Riggers, fitters and line crews often have to lift, pull or tension a load where there is no power and no room for a crane. They need a lever chain hoist: a hand tool that hangs from one hook, carries the load on another, and is worked by rocking a lever. One person carries it to the job, often up a ladder.

The user must be able to lift and lower in small, controlled steps. The load must stay where it is whenever the hand lets go. With no load on, the chain must run through by hand, so that the hook can be brought to the load quickly. Both hooks must turn freely and shut behind whatever is hung in them.

The tool works outdoors, in dust and some rain, and gets dropped and dragged. It sells in the middle of the market: buyers compare prices, but they won't accept a tool that feels doubtful under load. We expect to sell 20,000 a year.

| Need | Target or limit |
| --- | --- |
| Rated load | 1,500 kg |
| Proof load, no lasting change | 2,250 kg |
| Strength of all that carries the load | at least 4 times the rated load |
| Hand force at rated load | at most 320 N |
| Lift | at least 2.4 m |
| Reach of the lever from its axis | at most 460 mm |
| Body, without lever, chain and hooks | at most 130 x 200 mm |
| Depth over everything on the axis | at most 200 mm |
| Mass, complete with chain | at most 16 kg |
| Fittings that each hook takes | up to 20 mm bar |

**Design reasoning**

**From 1,500 kg to a hand on a lever**

The rated load is 14.7 kN. I want it on a single fall of chain, since a second fall adds chain weight and another sheave. Standard grade 80 chain of 8 mm wire has 2 x 50.3 mm² of steel, so it breaks at about 80 kN, 5.5 times the rated load. A 6 mm chain reaches only 45 kN, three times. A 7 mm chain gives 4.2 times when new, which leaves little for wear.

The sheave sets every torque behind it. With four pockets the chain runs at a radius of 31.5 mm, and the load makes 14.7 kN x 31.5 mm = 463 N m. A fifth pocket would take the radius to 38.8 mm and all the torques up by 23%. I keep four.

My lever ends 410 mm from the axis, with the middle of the grip at 354 mm. At a reduction of 6.25 the hand would need 463 / 6.25 / 0.354 = 209 N without friction. If a little over a quarter of the work is lost, that becomes about 285 N. A reduction of 4.5 would be quicker, but even with the lever at its full 460 mm it needs about 346 N, over the limit. The price of 6.25 is speed: one full turn of the lever lifts 192 / 6.25 = 31 mm.

**Fitting 6.25 to 1 into a narrow body**

A single stage at module 3 with an 8-tooth pinion needs a 50-tooth wheel, about 156 mm across, and the body may be only 130 mm wide. So I use two stages of 8 and 20 teeth, folded back on themselves. The drive shaft runs through the hollow sheave, its pinion drives two intermediate gears, and their pinions drive a load gear on the sheave. One intermediate gear would do the job, but it would take the whole tooth force and push the sheave sideways. With two, opposite each other, each second-stage mesh carries 463 N m / 2 / 30.7 mm = 7.5 kN, and the side forces cancel. The first stage carries 3.0 kN a mesh, so its wheels are 11 mm wide and the load gear 24 mm. I estimate 410 MPa at the tooth roots at rated load, in case-hardened 16MnCr5. The wheels are hobbed on their splines, so both intermediate shafts are timed alike and share the load.

**Holding the load, and letting it down**

A ratchet alone would hold, but to lower, the load has to be lifted off the pawl tooth by tooth. A self-locking worm wastes at least half the work; at the same reduction and the longest lever it would take over 360 N. I choose a screw brake. The lever turns a toothed nut, the change gear, on a thread of the drive shaft. Turned one way it clamps two friction discs and a ratchet disc against a hub. The load then tries to turn the shaft back and tightens the clamp, and two sprung pawls hold the ratchet. Turned the other way it eases the clamp, and the load sinks only as far as the lever moves.

The brake is safe only if the discs grip harder than the thread turns. The thread has a mean diameter of 14.4 mm and a lead of 8 mm, which is 10 degrees. With thread friction of 0.12 it gives 2.2 N m per kN of clamp. The discs have a mean radius of 24.6 mm; even at a friction of only 0.15 they give 3.7 N m, 1.7 times as much. At a normal 0.3 the clamp force is 74 / (7.4 + 2.2) = 7.7 kN, and 10.4 kN while the lever lifts with 100 N m.

To run the chain out by hand, the user turns the handwheel back. A stop cam ends that after 45 degrees, where the brake is open by 1 mm, and a light spring keeps it there during a gentle pull.

**The frame and how it hangs**

Two 5 mm S355 plates stand 42 mm apart on four stay bolts. The top hook hangs on a pin with 12 mm ends, which press on the plates with 14.7 kN / (2 x 12 x 5) = 123 MPa. The pin sits 16 mm to one side of the axis and 64 mm above it, so the frame hangs a little over 40 degrees aslant. With the pin on the other side it would hang at about 15 degrees, but then the load chain would run straight into a stay bolt. The bolts are waisted to 8 mm, so chain and top yoke stay clear while the frame rocks with the strokes. Two grooved rollers keep the chain in its pockets, and a stripper lifts it out.

**Lever and hooks**

The lever is a 2.5 mm drawn shell, 22 mm deep, closed at the head by a 3 mm inner shell. Between them sits a two-nosed pawl: one nose lifts, the other lowers, and in the middle both are clear. A sprung plunger holds each position. The lever turns on the change gear, and a sleeve keeps it on the brake cover.

The hooks are forged in 42CrMo4, with headed shanks that swivel between riveted yoke halves. With the latch fully open the mouth clears about 26 mm. The chain is held by a 10 mm bolt, the largest that passes the 10.4 mm inside a link.

The slack end of the chain needs a stop that bears the load too. A 3 mm wire ring would stop a chain pulled by hand, but it would bend under the rated load, and a load lowered to the end of the chain would drop. So a second bottom yoke, without a hook, closes that end. The sheave keeps the last link flat, so the yoke comes up across the frame, 62 mm wide against 52 mm over the plates. Beside its barrel it bends at only 16 MPa at the rated load, or 31 MPa if one half takes it all. Its drafted halves meet in a ridge, so it tips until one half lies on the edges of the plates, and presses on them with 14.7 kN / (2 x 4.5 x 5) = 327 MPa, just under their yield point of 355 MPa. The proof load makes that 490 MPa and leaves a dent. At four times the load that would be about 1,300 MPa, which will dent them until both halves bear, at about 650 MPa, but the yoke overlaps both plates in full and can't slip between them. The sheave then bears up to twice the load, and its bushes press on the plates with 29.4 kN / (2 x 39 x 5) = 75 MPa.

**Making 20,000 a year**

That volume pays for dies.
- Plates, ratchet, pawls and cam are blanked; covers and lever shells are drawn, with one wall thickness and holes pierced afterwards.
- Hooks and yokes are drop forged with 5 to 7 degrees of draft. The sheave is forged with its pockets open to the dies, then turned, hardened and ground.
- Gears are forged or headed, then broached, hobbed or milled, and case hardened, so each needs a through bore or room for the cutter.
- Rollers, pins and bolts are cold headed. Handwheel and selector are zinc die castings, the discs pressed phenolic compound, the grip moulded rubber.
- Chain, nuts, screws, rivets, dowels, circlip, clips and spacer sleeves are bought.

**Order of assembly**

Bushes, dowels and stay bolts are pressed into the gear plate; sheave, stripper, rollers and top hook stand on it, and the brake plate closes the frame. On one side follow load gear, drive shaft, intermediate gears, grease and gear cover. On the other come hub, discs, ratchet and pawls, then the brake cover with the inner shell already on it, the change gear, cam and lever. Castle nut, split pin and handwheel finish the axis. The chain goes in last, then the bottom hook and end stop.

**Check against the brief**

- Rated and proof load: to be tested, with every hoist pulled at 2,250 kg. At the end stop the proof load is missed, with 490 MPa against 355 MPa. Its bearing edges must be milled flat, so that both halves bear at 22.1 kN / (2 x 9 x 5) = 245 MPa; the model still has them drafted.
- Four times the rated load: the chain meets it with 5.5. Everything else in the load path is to be tested, the end stop included.
- Hand force: about 285 N by estimate; to be tested.
- Lift: met. 121 links make 2.90 m, and about 0.25 m stays in and at the frame, which leaves 2.65 m against 2.4 m. Users who expect 3 m will find it short.
- Lever reach: met, 410 mm against 460 mm.
- Body: met, 112 x 178 mm against 130 x 200 mm.
- Depth: met, 179 mm, or 180 mm with the brake open, against 200 mm.
- Mass: the pieces add up to about 14.3 kg, of which 4.0 kg is chain; to be weighed.
- Hooks: met, 26 mm against 20 mm. The shanks turn with 0.75 mm of room all round, and springs shut the latches.
- Small steps: met in lifting, where one tooth of the change gear gives 31 / 16 = 1.9 mm; how evenly the load sinks is to be tested.
- Holding and free chain: by the sums above the brake holds when dry; that, and how easily the empty chain runs, also over a stay bolt, is to be tested.
- Drops and dragging: not shown. Drop tests must include falls on the handwheel and selector, which are zinc castings.
- Dust and rain: missed in rain; dust is to be tested. The covers keep dirt out but are not sealed, and the brake has to stay dry. In rain it won't, so before release the discs need a compound that is tested to keep a friction of 0.15 when soaked; it may cost more.
- Middle-market price: not costed.

The weakest spot is the brake in rain. The model doesn't have the new disc compound yet: it still has the discs as first chosen. Sooner or later someone will lower a load to the end of the chain, so before release the end stop, like the plates and the sheave that it pulls on, must be tested to hold four times the rated load. The frame hangs aslant, and with an empty hook the slack chain can lie on a stay bolt. The cut rim of the lever is protected only by its powder coat, which dragging will wear through, so the lever needs a zinc coat beneath it before release.

design.py (build123d, millimetres) builds the pieces and their assembly, and ends with product, the parts list, where each made piece names the folder of its shop programs. Part 1 of 2:

FILE: design.py
"""The drive shaft is the z axis."""
from cmath import phase, rect
from functools import cache
from itertools import pairwise
from math import acos, asin, cos, degrees, pi, radians, sin, sqrt, tan

from build123d import *


# Frame. Outlines are lists of corners (x, y, radius).
PLATE = [(-56, -64, 12), (0, -94, 25), (56, -64, 12), (56, 65, 12), (12, 89, 20), (-56, 66.5, 12)]
PLATE_T, GAP = 5, 42
Z_GEAR_PLATE = 52  # depth of the gear case
Z_GAP = Z_GEAR_PLATE + PLATE_T
Z_CHAIN, Z_BRAKE_PLATE = Z_GAP + GAP / 2, Z_GAP + GAP
Z_BRAKE = Z_BRAKE_PLATE + PLATE_T
STAYS = [(x, y) for y in (57, -57) for x in (-45, 45)]
STAY_D, STAY_END, STAY_THREAD, STAY_SEAT = 12, 18.5, 13, 8
STAY_KNURL, STAY_PRESS, STAY_PLAY = 4, 0.06, 0.1  # knurled into the gear plate, and a close fit in the brake plate
# Flared grooves are (bottom diameter, width, diameter at which the flare starts, width at the mouth).
# Under load the frame hangs 41 degrees aslant and rocks from 32 to 48 with the strokes; from 30.5 to 49, load chain and top yoke clear the stay bolts' waists.
STAY_WAIST = (8, 14, 8, 18)
TOP_PIN_AT, TOP_PIN_D, TOP_PIN_END = (16, 64), 16, 12
DOWELS, DOWEL_D, DOWEL_L, DOWEL_PLAY = [(-47, 0), (47, 0)], 6, 8, 0.07  # they locate the gear cover, and so the outer bearings
ROLLER_AT, ROLLER_ANGLES, ROLLER_D, ROLLER_END, ROLLER_GROOVE = 51.5, (122, -38), 24, 9, (11, 10, 11, 16)
STRIPPER_ANGLE, STRIPPER_AT, STRIPPER_TAB, STRIPPER_T = 232, 46, 10, 5
PLAY, KEY_PLAY = 0.3, 0.2  # of a pin or tab in a punched hole, and of a hexagon, rivet or collar in its seat
GEAR_COVER_T, GEAR_COVER_R, GEAR_COVER_DENT = 2.5, 36, 2.5
BRAKE_COVER_T, BRAKE_COVER_H, BRAKE_COVER_NECK, BRAKE_COVER_BORE = 2, 22, 3, 69.5  # neck and bore
BRAKE_DOME = [(50, -16, 50), (50, 16, 50), (0, 90, 22), (-50, 16, 50), (-50, -16, 50), (0, -90, 22)]
SHEAVE_BUSH = (35, 39, 47, 5, 2)  # bore, outside, flange, seat length, flange thickness
GEAR_BUSH = (16, 22, 28, 5, 2)
COVER_BUSH, COVER_BUSH_FLOOR = (*GEAR_BUSH[:3], 3.5, 3.5), 1.2  # closed against grit, and sunk in the cover's dent
SHEAVE_PRESS, GEAR_PRESS = 0.07, 0.06  # interference of the bushes; their bores close by as much

# Load chain, EN 818-7, and the sheave whose pockets take it
WIRE, PITCH, LINK_W, LINK_SLACK = 8, 24, 26.4, 0.15
POCKETS, SHEAVE_D, SHEAVE_W, SHEAVE_GROOVE = 4, 74, 37.6, (33.5, 9.5, 56, 16)  # the flare rights a rolled link
# The next link pulls at 45 degrees, so a loaded flank that leans less draws a link into its bed. The pockets stand askew in the dies to allow it.
FLANKS, FLANK_H, FLANK_TIP, POCKET_TURN = (42, 54), 3, 62, 51  # loaded and idle flank; both are eased above, to let the link out
FLAT_SPAN, UPRIGHT_SPAN = PITCH + WIRE - LINK_SLACK, PITCH - WIRE - LINK_SLACK  # between the points that the links turn on
CHAIN_R = sqrt(FLAT_SPAN**2 + UPRIGHT_SPAN**2 + sqrt(2) * FLAT_SPAN * UPRIGHT_SPAN) / sqrt(2)
SHEAVE_TURN, Z_SHEAVE = 27, 21
FLUTES, FLUTE_AT, FLUTE_R = 6, 19.5, 5  # spline of the load gear

# Gears (teeth, profile shift, tip diameter), greased. Both stages are 20/8, together 6.25 to 1; the roots bear 410 MPa at the rated load
PINION, WHEEL = (8, 0.5, 32), (20, -0.15, 65)
MODULE, PRESSURE_ANGLE, BACKLASH, GEAR_AT = 3, 25, 0.15, 43  # the shifts put the centres 1 further apart
Z_WHEEL, WHEEL_W, WHEEL_SEAT, WHEEL_SEAT_L, WHEEL_PILOT = 8.9, 11, 28, 11.1, 21.5
Z_LOAD_GEAR, LOAD_GEAR_T = 25.5, 24
Z_SHAFT, PINION_W, PINION_SHAFT_W, JOURNALS = 8.3, 12.6, 40.7, (5.5, 7)  # journals in the cover and in the plate

# Drive shaft and brake
SHAFT_D, NECK_D, NECK_L, RUN = 22, 19, 20, 0.06
HUB_HEX, HUB_SEAT, HUB_UNDERCUT, CAM_HEX = 17, 11.5, (16.8, 1.5), 11  # the undercut faces the shoulder that takes the brake's thrust
THREAD_D, THREAD_CORE, THREAD_LEAD, THREAD_STARTS, THREAD_GROOVE, THREAD_ANGLE = 16, 12.8, 8, 2, 2.15, 30  # stub trapezoidal thread
DISC_D, DISC_T, HUB_D, HUB_FLANGE, HUB_H, SPRING_ROOM = 62, 3, 36, 6, 20.5, 25  # the spigot reaches into the change gear even with the brake open
RATCHET_D, RATCHET_ROOT, RATCHET_TEETH, RATCHET_T, RATCHET_TURN = 74.6, 65.4, 20, 5.8, 68.2
Z_HUB = Z_BRAKE + 0.3
Z_RATCHET = Z_HUB + HUB_FLANGE + DISC_T
Z_CHANGE = Z_RATCHET + RATCHET_T + DISC_T
CHANGE_H, CHANGE_D, CHANGE_ROOT, CHANGE_RECESS = 33, 74, 64.8, 6  # each disc may wear by 1
CHANGE_TEETH, CHANGE_RIM, CHANGE_W, CHANGE_GAP = 16, 14.5, 10, 9.4
STOP_FLOOR, STOP_TOP, STOP_R, STOP_SWEEP, NOSE_W = 23.5, 28, 12.5, 300, 5  # the cam's nose runs in a track with one lug
Z_HANDWHEEL = Z_CHANGE + CHANGE_H
Z_THREAD, Z_CAM, CAM_T, WASHER_D, WASHER_T = Z_CHANGE + 2, Z_CHANGE + STOP_FLOOR + 2.5, 4, 25, 4
Z_CASTLE = Z_CAM + CAM_T + WASHER_T
Z_SPLIT_PIN, Z_SHAFT_END = Z_CASTLE + 9.5, Z_CASTLE + 14
CAM_R, CAM_TURN, CAM_SKEW, BRAKE_OPEN = 10.5, 45, 15, 45  # the cam's hexagon is skewed: moved on or turned over, it sets the opening in steps of 30 degrees
CAM_SIDE = [(CAM_R, -CAM_R, CAM_R - 0.1), (CAM_R, 6.8, CAM_R - 0.1), (NOSE_W / 2, 10.3, 1), (NOSE_W / 2, 14.6, 2.4)]  # its nose points along +y
PAWL = [(26.5, -0.7, 1), (24.3, 5.5, 3), (-10, 12.5, 10), (-10, -10, 10), (7, -10, 8), (11.5, -1, 4)]
PAWL_AT, PAWL_ANGLES, PAWL_TURN, PAWL_T = 49, (99, 279), -140.1, 5
PAWL_PIN_D, PAWL_COLLAR, PAWL_SHANK = 8, 17, 11
PAWL_WIRE, PAWL_COIL_R, PAWL_TAIL, PAWL_TAIL_TURN, PAWL_ARM, PAWL_ARM_TURN = 1.2, 9.7, 19, 100, 17.3, -39
ANCHOR_D = 5

# Handwheel
WHEEL_H, WHEEL_WALL, WHEEL_RIM = 24, 2.5, 11
WHEEL_BORE, LOBES, LOBE_R, HOLLOW_R, LOBE_TURN = (52, 58), 8, 44, 38, 25
WHEEL_SCREW_AT, WHEEL_SCREW_TURN = 19, 75
LOCK_WASHER_M4, LOCK_WASHER_M8 = (7, 4.1, 1.2), (12.7, 8.1, 2)  # DIN 7980: outside, bore, thickness

# Lever: right half of its outline, from the grip up
LEVER_SIDE = [(17.3, -407, 10), (23, -295, 0), (38, -150, 400), (38, -33, 28), (76, 2.5, 17.5)]
LEVER_PEAK = (0, 70, 52)
LEVER_T, LEVER_H, LEVER_EDGE, Z_LEVER_FACE, LEVER_BORE = 2.5, 22, 7.5, Z_BRAKE + 49, 60
PANEL_SIDE, PANEL_PEAK, PANEL_DEPTH = [(6, -280, 5), (27, -150, 150), (27, -32, 30), (49, 2, 14)], (0, 50, 36), 1.5
LEVER_BOLTS = [(-52, 0), (52, 0)]
LEVER_STUDS = [(-19, -122), (19, -122)]
SHELL_T, SHELL_H, SHELL_END, Z_SHELL = 3, 11, -145, Z_BRAKE + BRAKE_COVER_H + BRAKE_COVER_NECK + 0.4
SLEEVE_D, SLEEVE_T, SLEEVE_FLANGE, LEVER_PLAY = 66, 1.5, 73, 0.5  # sleeve and lever bear on the change gear, on each side of its teeth
SLEEVE_STEP = (BRAKE_COVER_BORE - 1, BRAKE_COVER_T + 0.8)  # diameter and length of what turns in the brake cover
Z_FLOOR, Z_PANEL = Z_SHELL + SHELL_T, Z_LEVER_FACE - PANEL_DEPTH
SPACER_D, SPACER_H, STUD_D, STUD_H, STUD_END = 13, Z_LEVER_FACE - LEVER_T - Z_FLOOR, 11, Z_PANEL - LEVER_T - Z_FLOOR, 11
SELECTOR_Y, SELECTOR_SWING, SELECTOR_SHAFT_D, SELECTOR_HEX = -55, 26, 10, 11
SELECTOR_D, SELECTOR_H, SELECTOR_L, SELECTOR_W, SELECTOR_PIN, SPRING_PIN_D = 19, 18, 39, 8, 5.5, 3
SELECTOR_PAWL_SIDE, SELECTOR_NOTCH, SELECTOR_PAWL_T = [(3, -18, 1.5), (12, -7.5, 10), (31.5, 22, 2.3), (16, 12.5, 3)], (0, -16.4, 1), 6  # greased
COLLAR, SELECTOR_FLANGE = (SELECTOR_SHAFT_D + PLAY, 16, 22, 6.3, 2), (15, 3)  # collar: sizes as for the bushes
Z_PLUNGER = Z_SHELL + COLLAR[3] + 0.2 + SELECTOR_FLANGE[1] + SELECTOR_PAWL_T / 2
Z_SELECTOR = Z_PANEL + COLLAR[4] + 0.3
PLUNGER_Y, PLUNGER_D, PLUNGER_HEAD, PLUNGER_STEM, PLUNGER_L, PLUNGER_NOSE = SELECTOR_Y - 16.75, 9, 17, 5, 48, 2.5
GUIDE_Y, GUIDE_L, GUIDE_W, GUIDE_H, GUIDE_T, GUIDE_CORNER = -79, 34, 16, 16.3, 1.5, 3
GRIP_Y, GRIP_L, GRIP_WALL, GRIP_BEAD, GRIP_BEAD_L, GRIP_TIGHT, GRIP_VENT = -298, 112, 3, 1.2, 6, 0.6, 4
BARB_W, BARB_L, BARB_H = 14, 12, 2  # in the grip
LABEL_SIDE, LABEL_T = [(15.5, -163, 2), (23, -133, 5), (23, -98, 3), (24.3, -92, 3), (23, -86, 3), (23, -76, 2)], 0.2

# Hooks: the shank is the y axis. Sections are (inner edge, outer edge, thickness) about the middle of the bowl.
BOWL_Y, DRAFT = 53.5, 7
SHANK_D, SHANK_L, SHANK_FILLET, HEAD_D, HEAD_H = 17, 8, 2, 25, 7
HOOK = [((-9.5, -52.5), (10.5, -52.5), 19), ((-8, -42), (14, -45), 19), ((-2.5, -31.5), (25, -37.5), 19), ((8, -22), (39, -27.5), 20),
        ((19, -11), (50.5, -10), 21), ((23, 2), (52.5, 10), 21), ((18, 14.5), (41, 31.5), 21), ((8, 21.5), (20, 45), 21), ((-3, 22.8), (-5, 47.5), 20),
        ((-14, 18.3), (-27, 38.5), 19), ((-21, 9.5), (-41, 20), 17), ((-24.5, -3), (-45.5, 2), 15), ((-33, -14), (-47, -9.5), 12),
        ((-39.5, -20.5), (-48, -17), 8.5), ((-42.5, -24), (-50, -21), 8), ((-44.3, -26.2), (-50.3, -23.8), 6.5), ((-46.8, -26.9), (-49.2, -25.9), 2.8)]
LATCH_AT, LATCH_HOLE, LUG_R, LUG_T = (-13.5, 8), 3.2, 5, 5
LATCH_SPACER = (5, LATCH_HOLE, 6)  # one on each side of the lug centres the latch and carries a coil of its spring
LATCH_T, LATCH_W, LATCH_L, LATCH_BACK, LATCH_TURN, LATCH_OPEN = 1.2, 20, 46, 8.5, 1.5, 54
LATCH_WIRE, LATCH_COIL_R, LATCH_ARM, LATCH_ARM_TURN, LATCH_LEG, LATCH_LEG_TURN = 1, 3.5, 16, 192, 14, -25.1
YOKE_W, YOKE_T, BARREL_R, COLLAR_R, RIVET_X, RIVET_D = 62, 6, 17, 14.5, 22, 6
ROOM_D, ROOM_W, ROOM_Y = HEAD_D + 1, HEAD_H + 1, -SHANK_L - HEAD_H - 0.7  # where the hook's head turns
TOP_YOKE_PIN, TOP_RIVETS, EAR_R, EYE_R, TOP_SWING = 44, (-15.5,), 7.5, 16, 4.5
CHAIN_BOLT_AT, CHAIN_BOLT_D, BOLT_SEAT, BOTTOM_RIVETS, BOTTOM_YOKE_L = 31, 10, 15.5, (-15, -34), 49

# Each run has plan points from the sheave outward, the angle at which it leaves the sheave and its sense round it; and, by the
# number of the joint, how high it hangs, how far it is rolled, how far the links are pushed together, how far aside where they bunch,
# and where they lie square to each other and bend freely.
LOAD_LINKS, SLACK_LINKS = 106, 14
LOAD_RUN = dict(
    way=((-44, 13), (-66, 11), (-87, 24), (-105, 52), (-120, 92), (-140, 165), (-140, 225), (-107, 263), (-62, 280), (-17, 290), (29, 292), (71, 272),
         (103, 230), (127, 171), (149, 106), (162, 45), (170, -56), (169, -194), (159, -261), (133, -362), (107, -447), (80, -487), (40, -508),
         (-10, -515), (-55, -513), (-90, -499), (-116, -480), (-138, -451), (-154, -408), (-178, -358), (-194, -290), (-203, -215),
         (-207, -140), (-220, -70), (-229, 28), (-241, 107), (-250, 170), (-258, 210), (-285, 300)),
    leaves=120, sense=1, links=LOAD_LINKS, height={3: Z_CHAIN, 4: 73, 5: 70, 6: 65, 7: 54, 8: 40, 9: 27, 10: 16, 11: 0, 101: 0, 102: 13, 105: 24, 106: 25},
    roll={2: 0, 3: -10, 4: 10, 5: 5, 6: 60, 7: 45, 55: 45, 58: 0, 75: 0, 78: 45, 103: 45, 106: 70}, slack={2: LINK_SLACK, 3: 1.2, 4: 2.2, 7: 1.3},
    aside={60: 13, 62: -14, 64: 14, 66: -14, 68: 14, 70: -14, 72: 13}, square=range(58, 75))
SLACK_RUN = dict(
    way=((4, -49), (-17, -92), (-38, -135), (-61, -168), (-82, -202), (-101, -230), (-130, -272)),
    leaves=-35, sense=-1, links=SLACK_LINKS, height={6: Z_CHAIN, 7: 73, 8: 63, 10: 39, 11: 31, 12: 27, 13: 25}, roll={4: 0, 6: 45, 11: 45, 14: 70},
    slack={3: LINK_SLACK, 4: 2.2, 7: 1.3, 8: 1.5, 13: 1.5, 14: 1.3}, aside={}, square=range(4))


def polar(r, angle):
    return r * cos(radians(angle)), r * sin(radians(angle))


def spot(place, x=0, y=0, z=0):
    return tuple((place * Pos(x, y, z)).position)


def direction(place, x, y, z):
    return tuple(Vector(spot(place, x, y, z)) - place.position)


def mirrored(side, *middle):
    """The corners of a symmetric outline from those of its right side."""
    return [*side, *middle, *[(-x, y, r) for x, y, r in reversed(side)]]


def outline(corners, inset=0):
    with BuildSketch() as sketch:
        with BuildLine():
            FilletPolyline(*[c[:2] for c in corners], radius=[c[2] for c in corners], close=True)
        make_face()
        if inset:
            offset(amount=-inset, kind=Kind.INTERSECTION)
    return sketch.sketch


def oval(r, straight=0):
    with BuildSketch() as sketch:
        SlotCenterToCenter(2 * straight, 2 * r, rotation=90) if straight else Circle(r)
    return sketch.sketch


def drafted(plan, height, angle, edge=0):
    with BuildPart() as part:
        extrude(plan, height)
        draft(part.faces().filter_by(Plane.XY, reverse=True), Plane.XY, angle)
        if edge:
            fillet(part.edges().group_by(Axis.Z)[-1], edge)
    return part.part


def turned(profile):
    """A solid of revolution about z from (diameter, z) points."""
    with BuildPart() as part:
        with BuildSketch(Plane.XZ):
            Polygon(*[(d / 2, z) for d, z in profile])
        revolve(axis=Axis.Z)
    return part.part


def hexagon(flats):
    with BuildSketch() as sketch:
        RegularPolygon(flats / 2, 6, major_radius=False)
    return sketch.sketch


def hex_hole(flats, turn=0):
    return [(*polar((flats + KEY_PLAY) / sqrt(3), turn + 60 * k), 0.6) for k in range(6)]


def teeth(count, shift, tip_d, backlash=BACKLASH):
    """An involute gear with a tooth on +x."""
    r, alpha = MODULE * count / 2, radians(PRESSURE_ANGLE)
    base, root, tip = r * cos(alpha), r - (1.25 - shift) * MODULE, tip_d / 2
    thick = MODULE * (pi / 2 + 2 * shift * tan(alpha)) - backlash
    involute = lambda a: tan(a) - a
    half = lambda at: degrees(thick / (2 * r) + involute(alpha) - involute(acos(min(base / at, 1))))
    radii = [root + (tip - root) * k / 8 for k in range(9)]
    with BuildSketch() as sketch:
        with BuildLine():
            for a in [360 * k / count for k in range(count)]:
                rise, fall = ([polar(at, a + side * half(at)) for at in radii] for side in (-1, 1))
                Spline(rise)
                ThreePointArc(rise[-1], polar(tip, a), fall[-1])
                Spline(fall)
                ThreePointArc(fall[0], polar(root, a + 180 / count), polar(root, a + 360 / count - half(root)))
        make_face()
    return sketch.sketch


def groove_width(d, side):
    """Of the brake thread at diameter d; side is 1 on the shaft and -1 in the nut."""
    return THREAD_GROOVE + side * (d - (THREAD_D + THREAD_CORE) / 2) * tan(radians(THREAD_ANGLE / 2))


def thread_grooves(inner, outer, side, z, turns):
    """The grooves of the right-hand brake thread, a turn at a time; the first passes +x at height z."""
    with BuildPart() as turn:
        with BuildLine():
            Helix(THREAD_LEAD, THREAD_LEAD, inner / 2)
        with BuildSketch(Plane.XZ):
            Polygon(*[(d / 2, up * groove_width(d, side) / 2) for d, up in ((inner, -1), (outer, -1), (outer, 1), (inner, 1))], align=None)
        sweep(is_frenet=True)
    return [Pos(0, 0, z + THREAD_LEAD * k) * Rot(0, 0, 360 * s / THREAD_STARTS) * turn.part for k in range(turns) for s in range(THREAD_STARTS)]


def drawn(plan, height, edge, t, inset, flange=0, emboss=None, rise=0):
    """The solid under one face of a drawn shell: inset is 0 for the outside and t for the inside.
    edge and flange are the outer radii at top and foot; the outline emboss stands rise above the top, on slopes of 30 degrees."""
    top = height - inset
    with BuildPart() as form:
        with BuildSketch(Plane.XY.offset(-10)):
            add(plan)
            if inset:
                offset(amount=-inset, kind=Kind.INTERSECTION)
        extrude(amount=top + 10)
        fillet(form.edges().group_by(Axis.Z)[-1], edge - inset)
        if flange:
            with Locations((0, 0, t - inset)):
                Box(300, 300, 20, align=(Align.CENTER, Align.CENTER, Align.MAX))
            fillet(form.faces().filter_by(Plane.XY).sort_by(Axis.Z)[1].inner_wires()[0].edges(), flange + inset)
        if emboss:
            way = 1 if rise > 0 else -1
            with BuildSketch(Plane((0, 0, top), x_dir=(way, 0, 0), z_dir=(0, 0, way))):
                add(emboss)
                if inset:
                    offset(amount=-way * inset * tan(radians(15)))
            extrude(amount=abs(rise), taper=60, mode=Mode.ADD if rise > 0 else Mode.SUBTRACT)
            level = lambda z: form.faces().filter_by(Plane.XY).filter_by_position(Axis.Z, z - 0.01, z + 0.01)[0]
            foot, crest = (t + inset, 2 * t - inset)[::way]
            fillet(level(top).inner_wires()[0].edges(), foot)
            fillet(level(top + rise).edges(), crest)
    return form.part


def shell(form, t, rim=None):
    """The sheet between a form's two faces, above z = 0 and within the outline rim."""
    with BuildPart() as sheet:
        add(form(0))
        add(form(t), mode=Mode.SUBTRACT)
        with BuildSketch():
            add(outline(rim) if rim else Rectangle(1000, 1000, mode=Mode.PRIVATE))
        extrude(amount=100, mode=Mode.INTERSECT)
    return sheet.part


def holed(solid, holes):
    """A solid with through holes along z, from a list of (places, diameter)."""
    with BuildPart() as part:
        add(solid)
        for spots, d in holes:
            with Locations(*spots):
                Hole(d / 2)
    return part.part


def blanked(corners, t, *cut_outs):
    with BuildPart() as part:
        with BuildSketch():
            add(outline(corners))
            for cut_out in cut_outs:
                add(cut_out, mode=Mode.SUBTRACT)
        extrude(amount=t)
    return part.part


def wire(d, points, radius):
    """Wire bent through points."""
    with BuildPart() as part:
        with BuildLine() as path:
            FilletPolyline(*points, radius=radius)
        with BuildSketch(Plane(points[0], z_dir=Vector(points[1]) - Vector(points[0]))):
            Circle(d / 2)
        sweep(path=path.wire())
    return part.part


def leg(r, angle, length, z):
    """The point that lies length along the counter-clockwise tangent to a coil of radius r."""
    p = rect(1, radians(angle)) * complex(r, length)
    return p.real, p.imag, z


def tube(outside, inside, length, z=0):
    return turned([(inside, z), (outside, z), (outside, z + length), (inside, z + length)])


def flared(groove, outside, z):
    """The room of a flared groove with its middle at z."""
    d, width, knee, mouth = groove
    side = list(dict.fromkeys([(d, width / 2), (knee, width / 2), (outside, mouth / 2), (outside + 2, mouth / 2)]))
    return turned([(d, z - h) for d, h in side] + [(d, z + h) for d, h in reversed(side)])


def flanged(bore_d, outside, flange, seat, thick):
    """A bush: its flange stands on z = 0 and its seat lies below."""
    return turned([(bore_d, -seat), (outside, -seat), (outside, 0), (flange, 0), (flange, thick), (bore_d, thick)])


# ---- Frame

ROLLERS = [polar(ROLLER_AT, a) for a in ROLLER_ANGLES]
GEARS = [(0, GEAR_AT), (0, -GEAR_AT)]
PAWLS = [polar(PAWL_AT, a) for a in PAWL_ANGLES]
PAWL_PLACES = [Pos(*at, Z_BRAKE) * Rot(0, 0, a + PAWL_TURN) for at, a in zip(PAWLS, PAWL_ANGLES)]
ANCHORS = [spot(place, *leg(PAWL_COIL_R - (ANCHOR_D - PAWL_WIRE) / 2, PAWL_TAIL_TURN, -PAWL_TAIL, 0))[:2] for place in PAWL_PLACES]
COVER_HOLES = [(STAYS, STAY_SEAT + PLAY)]
PLATE_HOLES = [([TOP_PIN_AT], TOP_PIN_END + PLAY), (ROLLERS, ROLLER_END + PLAY)]

GEAR_PLATE_SEATS = [([(0, 0)], SHEAVE_BUSH[1]), (GEARS, GEAR_BUSH[1]), (STAYS, STAY_SEAT), (DOWELS, DOWEL_D)]
BRAKE_PLATE_SEATS = [([(0, 0)], SHEAVE_BUSH[1]), (STAYS, STAY_SEAT + STAY_PLAY)]
GEAR_COVER_SEATS = [(GEARS, COVER_BUSH[1]), (DOWELS, DOWEL_D + DOWEL_PLAY)]
BRAKE_PLATE_HOLES = [(PAWLS, PAWL_SHANK + KEY_PLAY), (ANCHORS, ANCHOR_D)]
STRIPPER_PLACE = Rot(0, 0, STRIPPER_ANGLE) * Pos(STRIPPER_AT, 0)
STRIPPER_SLOT = [(*spot(STRIPPER_PLACE, x, y)[:2], r) for x, y, r in
                 mirrored([((STRIPPER_TAB + 2) / 2, y * (STRIPPER_T + PLAY) / 2, 0.8) for y in (-1, 1)])]

def side_plate(holes):
    return holed(blanked(PLATE, PLATE_T, outline(STRIPPER_SLOT)), PLATE_HOLES + holes)


def make_gear_plate():
    return side_plate(GEAR_PLATE_SEATS)


def make_brake_plate():
    return side_plate(BRAKE_PLATE_SEATS + BRAKE_PLATE_HOLES)


def bush(sizes, press):
    bore_d, outside, *rest = sizes
    return flanged(bore_d + press, outside + press, *rest)


def make_sheave_bush():
    return bush(SHEAVE_BUSH, SHEAVE_PRESS)


def make_gear_bush():
    return bush(GEAR_BUSH, GEAR_PRESS)


def make_cover_bush():
    _, outside, _, seat, _ = COVER_BUSH
    with BuildPart() as cup:
        add(bush(COVER_BUSH, GEAR_PRESS))
        with BuildSketch(Plane.XY.offset(-seat)):
            Circle((outside + GEAR_PRESS) / 2)
        extrude(amount=COVER_BUSH_FLOOR)
    return cup.part


def stepped(body, length, end, reach, c=0.6):
    """Profile of a pin with a body from z = 0 and a thinner end on each side."""
    half = [(0, -reach), (end - 2 * c, -reach), (end, c - reach), (end, 0), (body - c, 0), (body, c / 2)]
    return half + [(d, length - z) for d, z in reversed(half)]


STAY_BOLT = stepped(STAY_D, GAP, STAY_SEAT, STAY_END)
TOP_PIN = stepped(TOP_PIN_D, GAP - PLAY, TOP_PIN_END, PLATE_T)
ROLLER_L = GAP - 2 * PLAY
ROLLER = stepped(ROLLER_D, ROLLER_L, ROLLER_END, PLATE_T)


def make_stay_bolt():
    with BuildPart() as bolt:
        add(turned(STAY_BOLT))
        with BuildSketch():
            Circle((STAY_SEAT + STAY_PRESS) / 2)
        extrude(amount=-STAY_KNURL)
        add(flared(STAY_WAIST, STAY_D, GAP / 2), mode=Mode.SUBTRACT)
    return bolt.part


def make_top_pin():
    return turned(TOP_PIN)


def make_guide_roller():
    with BuildPart() as roller:
        add(turned(ROLLER))
        add(flared(ROLLER_GROOVE, ROLLER_D, ROLLER_L / 2), mode=Mode.SUBTRACT)  # leads in the upright links
    return roller.part


# The stripper's tongue points along +y, into the sheave's groove
STRIPPER = mirrored([(GAP / 2 - 0.2, -11, 2.5), (GAP / 2 - 0.2, -STRIPPER_TAB / 2, 0), (GAP / 2 + 4.5, -STRIPPER_TAB / 2, 2),
                     (GAP / 2 + 4.5, STRIPPER_TAB / 2, 2), (GAP / 2 - 0.2, STRIPPER_TAB / 2, 0), (GAP / 2 - 0.2, 7, 1.5),
                     (4, 7, 1), (4, STRIPPER_AT - SHEAVE_GROOVE[0] / 2 - 1.5, 3)])


def make_stripper():
    return blanked(STRIPPER, STRIPPER_T)


GEAR_COVER_RIM = [(-x, y, r) for x, y, r in reversed(PLATE)]


@cache
def gear_cover_form(inset):
    return drawn(oval(GEAR_COVER_R, GEAR_AT), Z_GEAR_PLATE, 7.5, GEAR_COVER_T, inset, 3.5, oval(22, GEAR_AT), -GEAR_COVER_DENT)


def make_gear_cover():
    return holed(shell(gear_cover_form, GEAR_COVER_T, GEAR_COVER_RIM), COVER_HOLES + GEAR_COVER_SEATS)


@cache
def brake_cover_form(inset):
    return drawn(outline(BRAKE_DOME), BRAKE_COVER_H, 6, BRAKE_COVER_T, inset, 4, oval(43), BRAKE_COVER_NECK)


def make_brake_cover():
    return holed(shell(brake_cover_form, BRAKE_COVER_T, PLATE), [*COVER_HOLES, ([(0, 0)], BRAKE_COVER_BORE)])


# ---- Sheave and gears

SHEAVE_AT = Z_CHAIN - Z_SHEAVE  # middle of the groove
SHEAVE_L = Z_BRAKE - Z_SHEAVE
SHEAVE_JOURNAL = SHEAVE_BUSH[0] - RUN
CIRCLIP = (33, 1.6)  # groove for DIN 471 35
POCKET_BED = sqrt(CHAIN_R**2 - FLAT_SPAN**2 / 4) - WIRE / 2 - 0.3
FLUTE_L, CIRCLIP_AT = Z_LOAD_GEAR + LOAD_GEAR_T + 0.1 - Z_SHEAVE, Z_LOAD_GEAR - Z_SHEAVE - CIRCLIP[1]


def pockets():
    """The beds of the flat links; their flared ends are the flanks of the teeth."""
    with BuildPart() as pocket:
        for steep, eased in ((0, 0), (FLANK_H, 0), (FLANK_H, 20)):
            loaded, idle = (FLAT_SPAN / 2 + (WIRE / 2 + 0.3) * (1 / cos(a) - tan(a)) + steep * tan(a) + eased * tan(radians(FLANK_TIP)) for a in map(radians, FLANKS))
            with BuildSketch(Plane.YZ.offset(POCKET_BED + steep + eased)):
                with Locations(((loaded - idle) / 2, 0)):
                    SlotOverall(loaded + idle, LINK_W + 0.4 + 2 * (steep + eased) * tan(radians(10)))
        loft(ruled=True)
    return [Pos(0, 0, SHEAVE_AT) * Rot(0, 0, POCKET_TURN + 360 * k / POCKETS) * pocket.part for k in range(POCKETS)]


def make_load_sheave():
    low, high = SHEAVE_AT - SHEAVE_W / 2, SHEAVE_AT + SHEAVE_W / 2
    with BuildPart() as sheave:
        add(turned([(SHAFT_D, 0), (SHEAVE_JOURNAL, 0), (SHEAVE_JOURNAL, low), (SHEAVE_D, low), (SHEAVE_D, high), (SHEAVE_JOURNAL, high),
                    (SHEAVE_JOURNAL, SHEAVE_L), (SHAFT_D, SHEAVE_L)]))
        add(pockets(), mode=Mode.SUBTRACT)
        add(flared(SHEAVE_GROOVE, SHEAVE_D, SHEAVE_AT), mode=Mode.SUBTRACT)
        add(tube(SHEAVE_D, CIRCLIP[0], CIRCLIP[1], CIRCLIP_AT), mode=Mode.SUBTRACT)
        with BuildSketch():
            with PolarLocations(FLUTE_AT, FLUTES):
                Circle(FLUTE_R)
        extrude(amount=FLUTE_L, mode=Mode.SUBTRACT)
    return sheave.part


def load_gear_bore():
    with BuildSketch() as sketch:
        Circle(SHEAVE_JOURNAL / 2 + 0.13)
        with PolarLocations(FLUTE_AT, FLUTES):
            Circle(FLUTE_R - 0.13, mode=Mode.SUBTRACT)
    return sketch.sketch


def make_load_gear():
    with BuildPart() as gear:
        with BuildSketch():
            add(teeth(*WHEEL))
            add(load_gear_bore(), mode=Mode.SUBTRACT)
        extrude(amount=LOAD_GEAR_T)
    return gear.part


def wheel_bore():
    """The pinion's teeth, turned down, are the wheel's spline. The wheel is hobbed on a splined arbor, tooth in line with tooth, so that both shafts are timed alike."""
    with BuildSketch() as sketch:
        add(teeth(*PINION, backlash=-BACKLASH))
        Circle(WHEEL_SEAT / 2 + 0.13, mode=Mode.INTERSECT)
        Circle(WHEEL_PILOT / 2)
    return sketch.sketch


def make_gear_wheel():
    with BuildPart() as wheel:
        with BuildSketch():
            add(teeth(*WHEEL))
            add(wheel_bore(), mode=Mode.SUBTRACT)
        extrude(amount=WHEEL_W)
    return wheel.part


def pinion_journals(d):
    cover, plate = (stepped(NECK_D, PINION_SHAFT_W, d, length) for length in JOURNALS)
    return cover[:4] + plate[-4:]


def make_pinion_shaft():
    with BuildPart() as shaft:
        with BuildSketch():
            add(teeth(*PINION))
        extrude(amount=PINION_SHAFT_W)
        add(tube(50, WHEEL_SEAT, WHEEL_SEAT_L), mode=Mode.SUBTRACT)
        add(turned(pinion_journals(GEAR_BUSH[0] - RUN)))
    return shaft.part


# Drive shaft, from the pinion's end: where each length ends
S_HUB, S_THREAD, S_CAM, S_END = Z_HUB - Z_SHAFT, Z_THREAD - Z_SHAFT, Z_CAM - Z_SHAFT, Z_SHAFT_END - Z_SHAFT
S_RELIEF, S_NUT, SPLIT_PIN_D = S_HUB + HUB_SEAT, S_CAM + CAM_T - 0.3, 2.5
SHAFT = [(NECK_D, PINION_W), (NECK_D, PINION_W + NECK_L), (SHAFT_D - RUN, PINION_W + NECK_L), (SHAFT_D - RUN, S_RELIEF), (THREAD_CORE, S_RELIEF),
         (THREAD_CORE, S_THREAD), (THREAD_D, S_THREAD), (THREAD_D, S_CAM), (THREAD_CORE, S_CAM), (THREAD_CORE, S_NUT), (10, S_NUT),
         (10, S_END - 1), (8, S_END), (0, S_END)]


def make_drive_shaft():
    with BuildPart() as shaft:
        add(turned([(0, PINION_W), *SHAFT]))
        with BuildSketch():
            add(teeth(*PINION))
        extrude(amount=PINION_W)
        for z, length, flats in ((S_HUB, HUB_SEAT, HUB_HEX), (S_CAM, S_NUT - S_CAM, CAM_HEX)):  # hexagons key the hub and the cam
            with BuildSketch(Plane.XY.offset(z)):
                Circle(SHAFT_D)
                add(hexagon(flats), mode=Mode.SUBTRACT)
            extrude(amount=length, mode=Mode.SUBTRACT)
        add(tube(SHAFT_D, *HUB_UNDERCUT, S_HUB), mode=Mode.SUBTRACT)
        blank = tube(THREAD_D + 2, THREAD_CORE + 0.01, S_CAM - S_THREAD, S_THREAD)
        add([groove & blank for groove in thread_grooves(THREAD_CORE - 1, THREAD_D + 1, 1, S_THREAD - THREAD_LEAD, 5) if groove & blank], mode=Mode.SUBTRACT)
        with Locations((0, 0, Z_SPLIT_PIN - Z_SHAFT)):
            Cylinder(SPLIT_PIN_D / 2, 20, rotation=(90, 0, 0), mode=Mode.SUBTRACT)
    return shaft.part


# ---- Brake

HUB = [(0, 0), (DISC_D, 0), (DISC_D, HUB_FLANGE), (HUB_D, HUB_FLANGE), (HUB_D, HUB_H - 0.5), (HUB_D - 1, HUB_H),
       (SPRING_ROOM, HUB_H), (SPRING_ROOM, HUB_SEAT), (0, HUB_SEAT)]
RATCHET = [c for k in range(RATCHET_TEETH) for a in [360 * k / RATCHET_TEETH] for c in ((*polar(RATCHET_D / 2, a), 0.6), (*polar(RATCHET_ROOT / 2, a), 0.8))]
DISC_BORE = HUB_D + 0.4


def make_brake_hub():
    with BuildPart() as hub:
        add(turned(HUB))
        with BuildSketch():
            add(hexagon(HUB_HEX + KEY_PLAY))
        extrude(amount=HUB_SEAT, mode=Mode.SUBTRACT)
    return hub.part


def make_friction_disc():
    return tube(DISC_D, DISC_BORE, DISC_T)


def make_ratchet_disc():
    return blanked(RATCHET, RATCHET_T, Circle(DISC_BORE / 2))


def make_brake_pawl():
    return blanked(PAWL, PAWL_T, Circle((PAWL_PIN_D + PLAY) / 2))


def make_stop_cam():
    return blanked(mirrored(CAM_SIDE), CAM_T, outline(hex_hole(CAM_HEX, CAM_SKEW)))


PAWL_SEAT = Z_RATCHET + 0.4 - Z_BRAKE
PAWL_CLIP = PAWL_SEAT + PAWL_T + 0.2  # groove for DIN 6799 6
PAWL_PIN = [(PAWL_SHANK, 0), (PAWL_COLLAR, 0), (PAWL_COLLAR, PAWL_SEAT), (PAWL_PIN_D, PAWL_SEAT),
            (PAWL_PIN_D, PAWL_CLIP + 2), (PAWL_PIN_D - 1, PAWL_CLIP + 2.5), (0, PAWL_CLIP + 2.5)]
RIVET_HEAD, CLIP_GROOVE = (14, 2), (6, 0.8)


def make_pawl_pin():
    d, h = RIVET_HEAD
    with BuildPart() as pin:
        add(turned([(0, -PLATE_T - h), (d, -PLATE_T - h), (d, -PLATE_T), (PAWL_SHANK, -PLATE_T), *PAWL_PIN]))
        add(tube(PAWL_COLLAR, *CLIP_GROOVE, PAWL_CLIP), mode=Mode.SUBTRACT)
    return pin.part


PAWL_COILS, PAWL_HOOKS, PAWL_BEND = (5, 1.3), (5, 6), 2.4  # whole turns and pitch, length of each hook
PAWL_SWEEP = PAWL_COILS[0] * 360 + PAWL_ARM_TURN - PAWL_TAIL_TURN
PAWL_COIL_H = PAWL_SWEEP / 360 * PAWL_COILS[1]


def make_pawl_spring():
    """The tail drops into the plate; the arm hooks behind the pawl. +x is the pawl's axis."""
    tail, arm = (PAWL_COIL_R, PAWL_TAIL_TURN), (PAWL_COIL_R, PAWL_ARM_TURN)
    with BuildPart() as spring:
        add(tube(2 * PAWL_COIL_R + PAWL_WIRE + 0.04, 2 * PAWL_COIL_R - PAWL_WIRE - 0.04, PAWL_COIL_H + PAWL_WIRE + 0.04, -PAWL_WIRE / 2 - 0.02))  # the coils
        add(wire(PAWL_WIRE, [leg(*tail, 0, 0), leg(*tail, -PAWL_TAIL, 0), leg(*tail, -PAWL_TAIL, -PAWL_HOOKS[0])], PAWL_BEND))
        add(wire(PAWL_WIRE, [leg(*arm, 0, PAWL_COIL_H), leg(*arm, PAWL_ARM, PAWL_COIL_H), leg(*arm, PAWL_ARM, PAWL_COIL_H + PAWL_HOOKS[1])], PAWL_BEND))
    return spring.part


RELEASE_SPRING = (23, 1.8, Z_CHANGE + CHANGE_RECESS - Z_HUB - HUB_SEAT)  # outside, wire, fitted length; it stays clear of solid with worn discs
PLUNGER_SPRING = (8, 1, PLUNGER_Y - PLUNGER_HEAD - (GUIDE_Y - GUIDE_L + GUIDE_T))


def make_release_spring():
    d, w, length = RELEASE_SPRING
    return tube(d, d - 2 * w, length)


NUT_BORE, NUT_ROOT, GAP_R = THREAD_CORE + 0.4, THREAD_D + 0.4, 2.6
CHANGE_BODY, CHANGE_JOURNAL, CHANGE_SHOULDER = SLEEVE_D - 2 * SLEEVE_T - LEVER_PLAY, LEVER_BORE - LEVER_PLAY, CHANGE_RIM + CHANGE_W
HUB_SIDE = [(HUB_D + 1, 0), (HUB_D + 1, CHANGE_RECESS), (NUT_BORE, CHANGE_RECESS)]
WHEEL_SIDE = [(WASHER_D + 1, CHANGE_H), (WASHER_D + 1, STOP_TOP), (2 * CAM_R + 1, STOP_TOP), (2 * CAM_R + 1, STOP_FLOOR), (NUT_BORE, STOP_FLOOR)]
CHANGE_GEAR = [*reversed(HUB_SIDE), (CHANGE_BODY, 0), (CHANGE_BODY, CHANGE_RIM), (CHANGE_D, CHANGE_RIM), (CHANGE_D, CHANGE_SHOULDER),
               (CHANGE_JOURNAL, CHANGE_SHOULDER), (CHANGE_JOURNAL, CHANGE_H), *WHEEL_SIDE]
STOP_AT = CAM_TURN + 90 - BRAKE_OPEN
TOOTH_GAP = [(CHANGE_ROOT / 2, CHANGE_GAP / 2, GAP_R), (CHANGE_ROOT / 2, -CHANGE_GAP / 2, GAP_R),
             (CHANGE_ROOT / 2 + 8, -CHANGE_GAP / 2 - 2, 0), (CHANGE_ROOT / 2 + 8, CHANGE_GAP / 2 + 2, 0)]
WHEEL_SCREWS = [polar(WHEEL_SCREW_AT, WHEEL_SCREW_TURN + 120 * k) for k in range(3)]
NUT_PHASE = Z_THREAD - Z_CHANGE + THREAD_LEAD / THREAD_STARTS / 2
TAP_DEPTH, DRILL_DEPTH = 6, 8.5


def make_change_gear():
    with BuildPart() as gear:
        add(turned(CHANGE_GEAR))
        add(thread_grooves(NUT_BORE - 1, NUT_ROOT, -1, NUT_PHASE - THREAD_LEAD, 4), mode=Mode.SUBTRACT)
        with BuildSketch(Plane.XY.offset(CHANGE_RIM)):
            with PolarLocations(0, CHANGE_TEETH):
                add(outline(TOOTH_GAP))
        extrude(amount=CHANGE_W, mode=Mode.SUBTRACT)
        with BuildSketch(Plane.XY.offset(STOP_FLOOR)):
            SlotArc(Edge.make_circle(STOP_R, start_angle=STOP_AT, end_angle=STOP_AT + STOP_SWEEP), NOSE_W)
            with PolarLocations(STOP_R / 2, 2, STOP_AT, STOP_SWEEP, endpoint=True):
                Rectangle(STOP_R, NOSE_W)
        extrude(amount=CHANGE_H - STOP_FLOOR, mode=Mode.SUBTRACT)
        with Locations(*[(x, y, CHANGE_H) for x, y in WHEEL_SCREWS]):
            Hole(2, TAP_DEPTH)
            Hole(1.65, DRILL_DEPTH)
    return gear.part


LOBED_RIM = [(*polar(r, LOBE_TURN + 180 * k / LOBES), c) for k, (r, c) in enumerate([(LOBE_R, 9), (HOLLOW_R, 16)] * LOBES)]
WHEEL_PARTING = WHEEL_H - WHEEL_RIM


def make_handwheel():
    floor_d, mouth_d = WHEEL_BORE
    wall = 2 * WHEEL_WALL
    with BuildPart() as wheel:
        with Locations((0, 0, WHEEL_PARTING)):
            add(drafted(outline(LOBED_RIM), WHEEL_RIM, 2, 3.5))
            add(drafted(outline(LOBED_RIM, WHEEL_WALL), WHEEL_RIM - WHEEL_WALL - 0.5, 3, 0.8), mode=Mode.SUBTRACT)
        add(turned([(0, 0), (floor_d + wall - 0.6, 0), (mouth_d + wall - 0.6, WHEEL_H - 1), (0, WHEEL_H - 1)]))
        add(turned([(0, WHEEL_WALL), (floor_d, WHEEL_WALL), (mouth_d, WHEEL_H), (0, WHEEL_H)]), mode=Mode.SUBTRACT)
        fillet([e for e in wheel.edges().filter_by(GeomType.CIRCLE) if e.is_closed and round(2 * e.radius, 1) in WHEEL_BORE], 1.5)
        fillet(wheel.faces().filter_by(Plane.XY).sort_by(Axis.Z)[-2].inner_wires()[0].edges(), 0.5)
        for spots, d in ((WHEEL_SCREWS, 4.5), ([(0, 0)], WASHER_D + 1)):
            with Locations(*spots):
                Cone(d / 2 + 0.1, d / 2, WHEEL_WALL, align=(Align.CENTER, Align.CENTER, Align.MIN), mode=Mode.SUBTRACT)
    return wheel.part


# ---- Lever

LEVER = mirrored(LEVER_SIDE, LEVER_PEAK)

COLLAR_HOLE = ([(0, SELECTOR_Y)], COLLAR[1] + KEY_PLAY)
LEVER_HOLES = [([(0, 0)], LEVER_BORE), (LEVER_BOLTS, 9), COLLAR_HOLE]
SHELL_HOLES = [([(0, 0)], SLEEVE_D), ([(-x, y) for x, y in LEVER_STUDS], 6.6), COLLAR_HOLE]

SHELL_PLAN = mirrored([(LEVER_SIDE[2][0], SHELL_END, 20), *LEVER_SIDE[3:]], LEVER_PEAK)


@cache
def lever_form(inset):
    return drawn(outline(LEVER), LEVER_H, LEVER_EDGE, LEVER_T, inset, 0, outline(mirrored(PANEL_SIDE, PANEL_PEAK)), -PANEL_DEPTH)


def make_lever():
    return holed(shell(lever_form, LEVER_T), LEVER_HOLES)


@cache
def shell_form(inset):
    return drawn(outline(SHELL_PLAN, LEVER_T + 0.5), SHELL_H, 6, SHELL_T, inset)


def make_inner_shell():
    return holed(shell(shell_form, SHELL_T), SHELL_HOLES)


SLEEVE_BORE, SLEEVE_FOOT = SLEEVE_D - 2 * SLEEVE_T, -SLEEVE_STEP[1] - SLEEVE_T
SLEEVE = [(SLEEVE_BORE, SLEEVE_FOOT), (SLEEVE_FLANGE, SLEEVE_FOOT), (SLEEVE_FLANGE, -SLEEVE_STEP[1]), (SLEEVE_STEP[0], -SLEEVE_STEP[1]), (SLEEVE_STEP[0], 0), (SLEEVE_D, 0)]


def make_lever_sleeve():
    """Its end is flanged over and clamps the inner shell on the shoulder at z = 0; the step below turns freely in the brake cover."""
    rim, top = SLEEVE_D + 4 * SLEEVE_T, SHELL_T + SLEEVE_T
    with BuildPart() as sleeve:
        add(turned([*SLEEVE, (SLEEVE_D, SHELL_T), (rim, SHELL_T), (rim, top), (SLEEVE_BORE, top)]))
        fillet(sleeve.edges().group_by(Axis.Z)[-1].sort_by(SortBy.RADIUS)[0], SLEEVE_T)
    return sleeve.part


STUD = [(0, -STUD_END), (5, -STUD_END), (6, 0.5 - STUD_END), (6, 0), (STUD_D, 0), (STUD_D, STUD_H), (0, STUD_H)]


def make_spacer_nut():
    with BuildPart() as nut:
        Cylinder(SPACER_D / 2, SPACER_H, align=(Align.CENTER, Align.CENTER, Align.MIN))
        with Locations((0, 0, SPACER_H)):
            Hole(4)
    return nut.part


def make_lever_stud():
    return turned(STUD)


def make_selector_collar():
    return flanged(*COLLAR)


Z_SELECTOR_PAWL = Z_PLUNGER - SELECTOR_PAWL_T / 2
SELECTOR_PAWL = mirrored(SELECTOR_PAWL_SIDE) + [SELECTOR_NOTCH]
SELECTOR_BORE = 11
SELECTOR_ENDS = (Z_SHELL - COLLAR[4] + 0.5 - Z_SELECTOR_PAWL, Z_SELECTOR + SELECTOR_BORE - 1 - Z_SELECTOR_PAWL)
SELECTOR_SHAFT = [(0, SELECTOR_ENDS[0]), (SELECTOR_SHAFT_D - 1, SELECTOR_ENDS[0]), (SELECTOR_SHAFT_D, SELECTOR_ENDS[0] + 0.5),
                  (SELECTOR_SHAFT_D, -SELECTOR_FLANGE[1]), (SELECTOR_FLANGE[0], -SELECTOR_FLANGE[1]), (SELECTOR_FLANGE[0], 0), (SELECTOR_SHAFT_D, 0),
                  (SELECTOR_SHAFT_D, SELECTOR_ENDS[1] - 0.5), (SELECTOR_SHAFT_D - 1, SELECTOR_ENDS[1]), (0, SELECTOR_ENDS[1])]
SELECTOR_CROSS = Z_SELECTOR + SELECTOR_PIN - Z_SELECTOR_PAWL


def make_selector_shaft():
    with BuildPart() as shaft:
        add(turned(SELECTOR_SHAFT))
        with BuildSketch():
            add(hexagon(SELECTOR_HEX))
        extrude(amount=SELECTOR_PAWL_T)
        with Locations((0, 0, SELECTOR_CROSS)):
            Cylinder(SPRING_PIN_D / 2, 20, rotation=(0, 90, 0), mode=Mode.SUBTRACT)
    return shaft.part


def make_selector_pawl():
    return blanked(SELECTOR_PAWL, SELECTOR_PAWL_T, outline(hex_hole(SELECTOR_HEX)))


def selector_casting():
    with BuildPart() as selector:
        with BuildSketch():
            Circle(SELECTOR_D / 2 + 0.3)
            with Locations((0, -SELECTOR_L / 2)):
                SlotOverall(SELECTOR_L, SELECTOR_W + 0.6, rotation=90)
            fillet([v for v in vertices() if -SELECTOR_D / 2 < v.Y < -SELECTOR_W and abs(v.X) > 1], 2)
        extrude(amount=SELECTOR_H, taper=1)
        fillet(selector.edges().group_by(Axis.Z)[-1], 0.8)
        with Locations((0, -SELECTOR_L / 2 - 2.5)):
            add(drafted(oval(SELECTOR_W / 2 - 1.8, SELECTOR_L / 2 - 6.8), SELECTOR_H - 3, 2, 0.8), mode=Mode.SUBTRACT)
        add(drafted(oval(SELECTOR_SHAFT_D / 2 - 0.3), SELECTOR_H - 3, 2, 0.8), mode=Mode.SUBTRACT)
    return selector.part


def make_selector():
    with BuildPart() as selector:
        add(selector_casting())
        Cylinder(SELECTOR_SHAFT_D / 2 + 0.05, SELECTOR_BORE, align=(Align.CENTER, Align.CENTER, Align.MIN), mode=Mode.SUBTRACT)
        with Locations((0, 0, SELECTOR_PIN)):
            Cylinder(SPRING_PIN_D / 2, 30, rotation=(0, 90, 0), mode=Mode.SUBTRACT)
    return selector.part


def make_plunger():
    """The nose is at z = 0."""
    with BuildPart() as plunger:
        with BuildSketch(Plane.XZ):
            with BuildLine():
                nose = CenterArc((0, -PLUNGER_NOSE), PLUNGER_NOSE, 90, -60)
                shoulder = (nose @ 1).Y - (PLUNGER_D / 2 - (nose @ 1).X) * tan(radians(60))
                Polyline(nose @ 1, (PLUNGER_D / 2, shoulder), (PLUNGER_D / 2, -PLUNGER_HEAD), (PLUNGER_STEM / 2, -PLUNGER_HEAD),
                         (PLUNGER_STEM / 2, -PLUNGER_L), (0, -PLUNGER_L), (0, 0))
            make_face()
        revolve(axis=Axis.Z)
    return plunger.part


def make_plunger_spring():
    d, w, length = PLUNGER_SPRING
    return tube(d, d - 2 * w, length)


GUIDE_HOLES = [(0, 1, PLUNGER_D + 0.3), (GUIDE_L, -1, PLUNGER_STEM + 0.5)]  # x, way inward, diameter


def channel(width, height, t, length):
    """A U of sheet along y, standing on z = 0, bent at a radius of one thickness."""
    with BuildPart() as part:
        with BuildSketch(Plane.XZ):
            add(outline(mirrored([(width / 2, 0, 2 * t), (width / 2, height, 0)])))
            add(outline(mirrored([(width / 2 - t, t, t), (width / 2 - t, height, 0)])), mode=Mode.SUBTRACT)
        extrude(amount=length, both=True)
    return part.part


def make_plunger_guide():
    with BuildPart() as guide:
        with Locations((GUIDE_L / 2, 0)):
            add(channel(GUIDE_L, GUIDE_H, GUIDE_T, GUIDE_W / 2))
        fillet(guide.edges().filter_by(Axis.X).group_by(Axis.Z)[-1], GUIDE_CORNER)
        for x, _, d in GUIDE_HOLES:
            with Locations((x, 0, Z_PLUNGER - Z_FLOOR)):
                Cylinder(d / 2, 10, rotation=(0, 90, 0), mode=Mode.SUBTRACT)
    return guide.part


def lever_width(y):
    (x0, y0, _), (x1, y1, _) = LEVER_SIDE[:2]
    return 2 * (x0 + (x1 - x0) * (y - y0) / (y1 - y0))


def grip_length(z0, z1, wall):
    """The lever's section, wall further out, from z0 to z1 along the grip (its mouth is at z = 0, the lever's face toward +y)."""
    with BuildPart() as part:
        for z in (z0, z1):
            x, y = lever_width(GRIP_Y - z) / 2 + wall, LEVER_H / 2 + wall
            with BuildSketch(Plane.XY.offset(z)):
                add(outline(mirrored([(x, -y, 0.8 + wall), (x, y, LEVER_EDGE + wall)])))
        loft(ruled=True)
    return part.part


def grip_barb():
    """A ramp that snaps in behind the lever's end wall."""
    end, floor = GRIP_L - GRIP_WALL - LEVER_T - PLAY, GRIP_TIGHT - LEVER_H / 2
    with BuildPart() as barb:
        with BuildSketch(Plane.YZ):
            Polygon((floor, end - BARB_L), (floor + BARB_H, end - BARB_H), (floor + BARB_H, end), (floor, end))
        extrude(amount=BARB_W / 2, both=True)
    return barb.part


def make_grip():
    with BuildPart() as grip:
        add(grip_length(0, GRIP_L, GRIP_WALL))
        for z in (0, GRIP_L - GRIP_BEAD_L):
            bead = grip_length(z, z + GRIP_BEAD_L, GRIP_WALL + GRIP_BEAD)
            add(bead.fillet(GRIP_BEAD - 0.2, bead.edges().filter_by(Plane.XY)))
        add(grip_length(0, GRIP_L - GRIP_WALL, -GRIP_TIGHT), mode=Mode.SUBTRACT)
        add(grip_barb())
        Hole(GRIP_VENT / 2)
    return grip.part


def make_label():
    return blanked(mirrored(LABEL_SIDE), LABEL_T)


# ---- Hooks

@cache
def hook_half():
    """The forged bow and latch lug on one side of the parting."""
    lean = tan(radians(DRAFT))
    with BuildPart() as half:
        sections = []
        for inner, outer, thick in HOOK:
            a, b, up = Vector(*inner) + (0, BOWL_Y), Vector(*outer) + (0, BOWL_Y), Vector(0, 0, thick / 2)
            tilt = (b - a).normalized() * lean * thick / 2
            crown = Edge.make_bezier(a, a + up * 0.95 + tilt, a + (b - a) * 0.15 + up * 1.2, a + (b - a) * 0.85 + up * 1.05, b + up * 0.8 - tilt, b)
            sections.append(Face(Wire([crown, Edge.make_line(b, a)])))
        loft(sections)
        with BuildSketch():
            with Locations((LATCH_AT[0] + LUG_R, LATCH_AT[1])):
                SlotOverall(4 * LUG_R, 2 * LUG_R)
        extrude(amount=LUG_T / 2, taper=DRAFT)
    return half.part


NECK_Y = BOWL_Y + HOOK[0][0][1]
HOOK_HEAD = [(0, -SHANK_L - HEAD_H), (HEAD_D - 2, -SHANK_L - HEAD_H), (HEAD_D, 1 - SHANK_L - HEAD_H), (HEAD_D, 1 - SHANK_L), (0, 1 - SHANK_L)]


def make_hook():
    with BuildPart() as hook:
        add(hook_half())
        extrude(hook.faces().sort_by(Axis.Y)[0], NECK_Y + SHANK_L - 0.5)
        mirror(about=Plane.XY)
        add(Rot(-90, 0, 0) * turned(HOOK_HEAD))
        add(along_shank([(SHANK_D / 2, -SHANK_L, SHANK_FILLET), (HEAD_D, -SHANK_L, 0), (HEAD_D, NECK_Y, 0), (SHANK_D / 2, NECK_Y, SHANK_FILLET)]), mode=Mode.SUBTRACT)
        with Locations(LATCH_AT):
            Hole(LATCH_HOLE / 2)
    return hook.part


LATCH_CHEEK = [(-LATCH_BACK, -5, 0), (5.4, -5, 2.5), (5, 3.5, 4.9), (-2.5, 10, 12), (-LATCH_BACK + 4.5, LATCH_L, 1.5), (-LATCH_BACK, LATCH_L, 0)]


def make_latch():
    """The pivot is the z axis; the back faces -x."""
    with BuildPart() as latch:
        with BuildSketch():
            add(outline(LATCH_CHEEK))
        extrude(amount=LATCH_W, both=True)
        add(Pos(-LATCH_BACK, 0) * Rot(0, 90, 0) * channel(LATCH_W, 20, LATCH_T, 60), mode=Mode.INTERSECT)
        Hole(LATCH_HOLE / 2)
    return latch.part


LATCH_COILS, LATCH_BEND, LATCH_PRELOAD = (5, 1.05), 2.5, 35  # whole turns and pitch of each coil; wound up 35 degrees, the two shut the latch with 115 N mm
LATCH_SWEEP = LATCH_COILS[0] * 360 + LATCH_LEG_TURN - LATCH_ARM_TURN
LATCH_COIL_Z = (LUG_T / 2 + 0.8, LUG_T / 2 + 0.8 + LATCH_SWEEP / 360 * LATCH_COILS[1])
